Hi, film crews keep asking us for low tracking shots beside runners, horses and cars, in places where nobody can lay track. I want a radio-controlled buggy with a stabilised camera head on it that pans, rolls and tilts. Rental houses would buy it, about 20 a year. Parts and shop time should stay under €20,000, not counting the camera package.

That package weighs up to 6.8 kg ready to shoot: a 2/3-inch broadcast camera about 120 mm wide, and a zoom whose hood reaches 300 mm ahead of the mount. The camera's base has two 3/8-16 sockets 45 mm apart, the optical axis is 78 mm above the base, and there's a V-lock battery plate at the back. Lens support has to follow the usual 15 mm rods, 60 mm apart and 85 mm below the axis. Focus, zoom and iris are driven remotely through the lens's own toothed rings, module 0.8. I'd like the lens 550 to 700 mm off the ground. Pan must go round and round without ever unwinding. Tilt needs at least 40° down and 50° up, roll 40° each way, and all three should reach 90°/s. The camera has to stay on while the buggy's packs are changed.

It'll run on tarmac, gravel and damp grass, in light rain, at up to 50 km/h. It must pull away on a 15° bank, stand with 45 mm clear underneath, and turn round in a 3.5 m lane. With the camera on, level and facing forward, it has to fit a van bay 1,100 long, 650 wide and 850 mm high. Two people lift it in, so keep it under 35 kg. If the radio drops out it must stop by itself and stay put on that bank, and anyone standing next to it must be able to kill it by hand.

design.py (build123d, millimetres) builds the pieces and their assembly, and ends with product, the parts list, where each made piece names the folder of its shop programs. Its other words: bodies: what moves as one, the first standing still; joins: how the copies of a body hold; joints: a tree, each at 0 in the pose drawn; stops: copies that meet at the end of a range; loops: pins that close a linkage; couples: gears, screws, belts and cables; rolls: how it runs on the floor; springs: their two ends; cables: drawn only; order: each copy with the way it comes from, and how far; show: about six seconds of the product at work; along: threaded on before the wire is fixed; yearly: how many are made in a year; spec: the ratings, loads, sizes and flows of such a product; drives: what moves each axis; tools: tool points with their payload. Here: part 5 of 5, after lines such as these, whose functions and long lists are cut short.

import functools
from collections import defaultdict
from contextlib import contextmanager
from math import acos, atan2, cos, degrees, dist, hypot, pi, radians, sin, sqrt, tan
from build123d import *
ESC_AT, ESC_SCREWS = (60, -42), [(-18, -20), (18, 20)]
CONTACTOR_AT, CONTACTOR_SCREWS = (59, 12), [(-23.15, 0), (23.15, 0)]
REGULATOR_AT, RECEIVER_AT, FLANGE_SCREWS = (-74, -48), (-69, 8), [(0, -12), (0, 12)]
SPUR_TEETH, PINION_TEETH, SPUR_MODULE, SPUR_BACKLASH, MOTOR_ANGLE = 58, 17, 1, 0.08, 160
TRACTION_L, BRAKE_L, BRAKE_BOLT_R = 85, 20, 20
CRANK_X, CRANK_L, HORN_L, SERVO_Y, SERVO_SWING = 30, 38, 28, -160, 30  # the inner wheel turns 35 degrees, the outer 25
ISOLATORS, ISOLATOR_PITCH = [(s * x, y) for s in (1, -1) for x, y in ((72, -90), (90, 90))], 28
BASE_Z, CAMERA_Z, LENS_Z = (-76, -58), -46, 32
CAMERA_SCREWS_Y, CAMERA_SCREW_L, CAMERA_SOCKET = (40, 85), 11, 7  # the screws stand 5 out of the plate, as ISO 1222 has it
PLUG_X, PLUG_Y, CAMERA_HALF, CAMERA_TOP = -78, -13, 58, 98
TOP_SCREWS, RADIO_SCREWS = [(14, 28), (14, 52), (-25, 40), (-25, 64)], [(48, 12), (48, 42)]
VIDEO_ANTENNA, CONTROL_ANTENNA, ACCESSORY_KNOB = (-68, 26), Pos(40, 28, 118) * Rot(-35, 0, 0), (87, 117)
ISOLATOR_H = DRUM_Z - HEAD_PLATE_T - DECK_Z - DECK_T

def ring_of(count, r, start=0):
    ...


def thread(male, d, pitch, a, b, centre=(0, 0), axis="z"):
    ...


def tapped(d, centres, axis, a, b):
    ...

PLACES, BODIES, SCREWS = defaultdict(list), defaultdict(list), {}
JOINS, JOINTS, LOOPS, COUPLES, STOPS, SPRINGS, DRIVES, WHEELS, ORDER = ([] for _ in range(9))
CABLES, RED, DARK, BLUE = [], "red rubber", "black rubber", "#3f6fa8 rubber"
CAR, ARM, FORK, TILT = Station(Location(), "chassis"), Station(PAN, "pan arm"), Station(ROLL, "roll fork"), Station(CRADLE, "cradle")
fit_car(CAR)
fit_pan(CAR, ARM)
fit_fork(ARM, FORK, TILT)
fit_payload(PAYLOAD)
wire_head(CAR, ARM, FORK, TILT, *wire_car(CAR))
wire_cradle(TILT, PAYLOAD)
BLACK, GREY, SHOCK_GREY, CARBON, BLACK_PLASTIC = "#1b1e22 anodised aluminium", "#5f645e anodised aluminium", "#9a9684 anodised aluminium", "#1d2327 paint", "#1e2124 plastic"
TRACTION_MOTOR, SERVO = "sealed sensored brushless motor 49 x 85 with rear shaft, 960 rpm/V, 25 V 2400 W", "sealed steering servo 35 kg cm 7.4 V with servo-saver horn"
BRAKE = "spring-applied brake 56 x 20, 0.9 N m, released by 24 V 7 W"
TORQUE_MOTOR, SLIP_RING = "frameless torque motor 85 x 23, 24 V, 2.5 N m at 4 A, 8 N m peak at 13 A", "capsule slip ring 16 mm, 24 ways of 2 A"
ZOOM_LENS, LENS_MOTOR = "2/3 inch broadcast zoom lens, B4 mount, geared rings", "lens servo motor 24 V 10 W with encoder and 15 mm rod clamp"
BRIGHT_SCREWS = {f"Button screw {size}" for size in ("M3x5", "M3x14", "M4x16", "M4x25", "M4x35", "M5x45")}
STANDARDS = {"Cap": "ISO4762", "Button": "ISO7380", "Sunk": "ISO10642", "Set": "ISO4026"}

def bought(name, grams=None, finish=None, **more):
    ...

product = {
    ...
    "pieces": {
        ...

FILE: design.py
        "Traction motor": bought(TRACTION_MOTOR, 470, BLACK, threads=tapped(4, ring_of(2, 15, MOTOR_ANGLE + 90), "z", 0, 8) + tapped(3, ring_of(3, BRAKE_BOLT_R), "z", TRACTION_L, TRACTION_L - 8)),
        "Traction rotor": bought(TRACTION_MOTOR, 190, "steel"),
        "Brake": bought(BRAKE, 245, "blackened steel"),
        "Brake disc": bought(BRAKE, 15, "steel"),
        "Servo": bought(SERVO, 190, BLACK_PLASTIC),
        "Servo horn": bought(SERVO, 15, "aluminium", threads=tapped(4, [(HORN_L, 0)], "z", 20, 26)),
        "Speed controller": bought("sealed sensored brushless speed controller 25 V 200 A", 240, BLACK, threads=tapped(4, ESC_SCREWS, "z", 0, 8)),
        "Contactor": bought("sealed contactor 100 A, 200 A for three minutes, coil 24 V 4 W, with terminal cover", 190, BLACK_PLASTIC, threads=tapped(4, CONTACTOR_SCREWS, "z", 0, 8)),
        "Servo regulator": bought("switching regulator 12 to 26 V in, 7.4 V 8 A out, cased", 35, BLACK, threads=tapped(4, FLANGE_SCREWS, "z", 0, 8)),
        "Receiver": bought("sealed 2.4 GHz radio receiver with fail-safe and a 2 A relay contact on its stop channel, 7.4 V", 25, BLACK_PLASTIC, threads=tapped(4, FLANGE_SCREWS, "z", 0, 8)),
        "Main switch": bought("sealed rotary switch 16 mm, 24 V 5 A", 14, BLACK_PLASTIC, threads=[thread(True, 16, 1, 0, -12)]),
        "Stop button": bought("sealed emergency stop switch 16 mm, latching 29 mm mushroom, two break contacts, 24 V 5 A", 18, "#b3261c plastic", threads=[thread(True, 16, 1, 0, -12)]),
        "Switch nut": bought("panel nut M16 x 1", 3, "nickel", material="brass", threads=[thread(False, 16, 1, 0, 4)]),
        "Fuse box": bought("covered fuse box 32 V with two XT90 inlets and three MIDI fuses: 60 A, 60 A, 30 A", 120, BLACK_PLASTIC),
        "Battery plug": bought("battery plug XT90, keyed", 8, "#d9b21c plastic"),
        "Battery": bought("lithium-polymer battery 22.2 V 5 Ah with protection circuit and thermistor", 760, "#24272b plastic"),
        "Battery strap": bought("hook-and-loop strap 20 x 250", 6, "black fabric", material="fabric"),
        "Isolator": bought("wire-rope isolator 42 x 25, rope 3.2, 120 N at rest", 45, "stainless steel", threads=[t for z in (0, ISOLATOR_H - 7) for t in tapped(4, [(0, -ISOLATOR_PITCH / 2), (0, ISOLATOR_PITCH / 2)], "z", z, z + 7)]),
        "Stator": bought(TORQUE_MOTOR, 430, "copper"),
        "Rotor": bought(TORQUE_MOTOR, 120, "steel"),
        "Encoder ring": bought("magnetic ring 49 x 30 of an absolute encoder, 21 bits", 15, "blackened steel"),
        "Read head": bought("read head of an absolute encoder, 21 bits, SPI, 3.3 V", 3, BLACK_PLASTIC),
        "Slip ring rotor": bought(SLIP_RING, 8, "black plastic"),
        "Drive bush": bought("rubber bush 18 x 8 x 7", 2, "black rubber", material="rubber NBR"),
        "Slip ring": bought(SLIP_RING, 25, BLACK_PLASTIC),
        "Display": bought("OLED status display 1 inch, 3.3 V", 4, "#cfe8c4 plastic"),
        "Head radio": bought("900 MHz radio receiver module, I2C, 3.3 V", 5, "#1b2026 paint"),
        "Blade antenna": bought("swivel antenna 900 MHz, 72 mm", 10, BLACK_PLASTIC),
        "Camera": bought("4K broadcast box camera with B4 mount and V-lock plate, 12 V 45 W", 2700, "#1b2026 paint", threads=tapped(9.525, [(0, y) for y in CAMERA_SCREWS_Y], "z", CAMERA_Z, CAMERA_Z + CAMERA_SOCKET) + tapped(4, TOP_SCREWS, "z", CAMERA_TOP, CAMERA_TOP - 8) + tapped(4, RADIO_SCREWS, "x", -CAMERA_HALF, 8 - CAMERA_HALF)),
        "Camera battery": bought("V-lock lithium-ion battery 14.8 V 155 Wh with protection circuit and thermistor", 820, "#1b2026 plastic"),
        "Camera screw": bought("camera screw 3/8-16 UNC x 11", 11, "stainless steel", threads=[thread(True, 9.525, 1.5875, 0, -CAMERA_SCREW_L)]),
        "Lens": bought(ZOOM_LENS, 1250, "#171b22 paint"),
        "Front element": bought(ZOOM_LENS, 90, "#0c2622 paint", material="glass"),
        "Lens ring": bought(ZOOM_LENS, 50, "#171b22 paint"),
        "Focus ring": bought(ZOOM_LENS, 110, "#171b22 paint"),
        "Lens hood": bought("rubber lens hood with clamp ring, 95 mm", 130, "#22282b plastic"),
        "Lens motor": bought(LENS_MOTOR, 190, "#15181c paint"),
        "Lens pinion": bought(LENS_MOTOR, 15, "blackened steel"),
        "Motor plug": bought("push-pull plug, 7 pins, keyed", 18, "nickel"),
        "Panel socket": bought("push-pull panel socket, keyed, press-in", 5, "nickel"),
        "Blanking plug": bought("blanking plug for a spare socket, press-in", 3, "nickel"),
        "Box plug": bought("push-pull plug, small, keyed", 9, "nickel"),
        "Marker sleeve": bought("cable marker sleeve 5 x 22", 0.6, "white plastic", material="silicone"),
        "Video radio": bought("5.8 GHz video transmitter, 12 V 8 W", 190, "#1b2026 paint"),
        "Control radio": bought("2.4 GHz camera control receiver, 12 V 2 W", 70, "#1b2026 paint"),
        "Video antenna": bought("swivel antenna 5.8 GHz, push-on", 18, "#4b5a72 plastic"),
        "Control antenna": bought("rod antenna 2.4 GHz, push-on", 12, "#33363a plastic"),
        "Accessory clamp": bought("accessory rail clamp", 30, BLACK, threads=tapped(4, [ACCESSORY_KNOB], "x", -32, -19)),
        "Converter": bought("DC converter 18 to 36 V in, 12 V 8 A out, cased", 180, "#2c3434 paint"),
        **{name: bought(f"{STANDARDS[kind]} M{d}x{length}", finish="stainless steel" if name in BRIGHT_SCREWS else "blackened steel") for name, (kind, d, length) in SCREWS.items()},
    },
    "bodies": dict(BODIES),
    "joins": JOINS,
    "joints": JOINTS,
    "stops": STOPS,
    "loops": LOOPS,
    "couples": COUPLES,
    "springs": SPRINGS,
    "drives": DRIVES,
    "rolls": {"along": [0, -1, 0], "wheels": WHEELS, "driven_by": "rear left wheel"},
    "tools": [{"on": "Camera plate-1", "at": FORK.point(), "payload_kg": 6.8}],
    # Rails
    #   22.2 V, 100 A, 200 A peak: two batteries side by side > a 60 A fuse each > contactor > speed controller (16 mm2) > three phases and a sensor lead to the traction motor.
    #   22.2 V, 30 A fuse > stop board, which shares it out:
    #     relay > 15 A fuse > pan driver (4 A, 13 A peak).
    #     relay > 20 A fuse > slip ring (eleven 2 A ways a pole, two for CAN) > roll driver > tilt driver > main board: 4 + 4 + 4 A. Roll and tilt take their peaks in turn.
    #     5 A fuse > main switch > stop button's first contact > servo regulator, 7.4 V 8 A > receiver > steering servo.
    #     main switch > stop button's second contact > 2 A fuse > receiver's relay contact > the coils of contactor, brake and relay, 0.6 A.
    #   12 V, 6.3 A: main board's 5 A fuse > converter > main board's 6.3 A fuse > rear socket > camera, which feeds its lens and its two radios. Its V-lock battery bridges a stop.
    #   3.3 V: a switching regulator on each axis driver and on the main board.
    # Each head motor has three leads, on two 8.5 A contacts each, to the 50 A half bridges of its axis driver; its encoder's read head is soldered to the same board. Peaks last 1 s at most.
    # The head's radio and display hang on the pan driver. The main board carries the inertial sensor and a bridge for each lens motor, reached through the three front sockets.
    # Stop: the button cuts traction, steering and head, and the spring brake closes: 10 N m at the wheels, or 0.41 g. Roll and tilt are balanced, and run against buffers.
    # If the radio fails, the speed controller brakes first, and the receiver's contact opens 5 s later.
    # The speed controller is set to 10 N m for braking and reverse, and the receiver narrows the steering as speed rises, to 0.4 g; the rover tips at 0.7 g. There are no fans.
    # A lead of several cores, and a pair of supply and return, is drawn as one cable
    "cables": CABLES,
    "order": ORDER,
    "show": [
        {"move": {"rear differential": 300, "pan": -80, "tilt": 15, "focus": 90}, "seconds": 2},
        {"move": {"steering": 18, "front left arm": 1.2, "front right arm": 1.2, "tilt": 40, "camera roll": 25, "zoom": 40}, "seconds": 1},
        {"move": {"pan": 70, "tilt": -20, "camera roll": -25, "iris": 30}, "seconds": 2},
        {"move": {"steering": 0, "front left arm": 0, "front right arm": 0, "pan": 0, "tilt": 0, "camera roll": 0, "zoom": 0}, "seconds": 1.2},
    ],
    "spec": {"grams": 26700, "volts": 22.2},
}
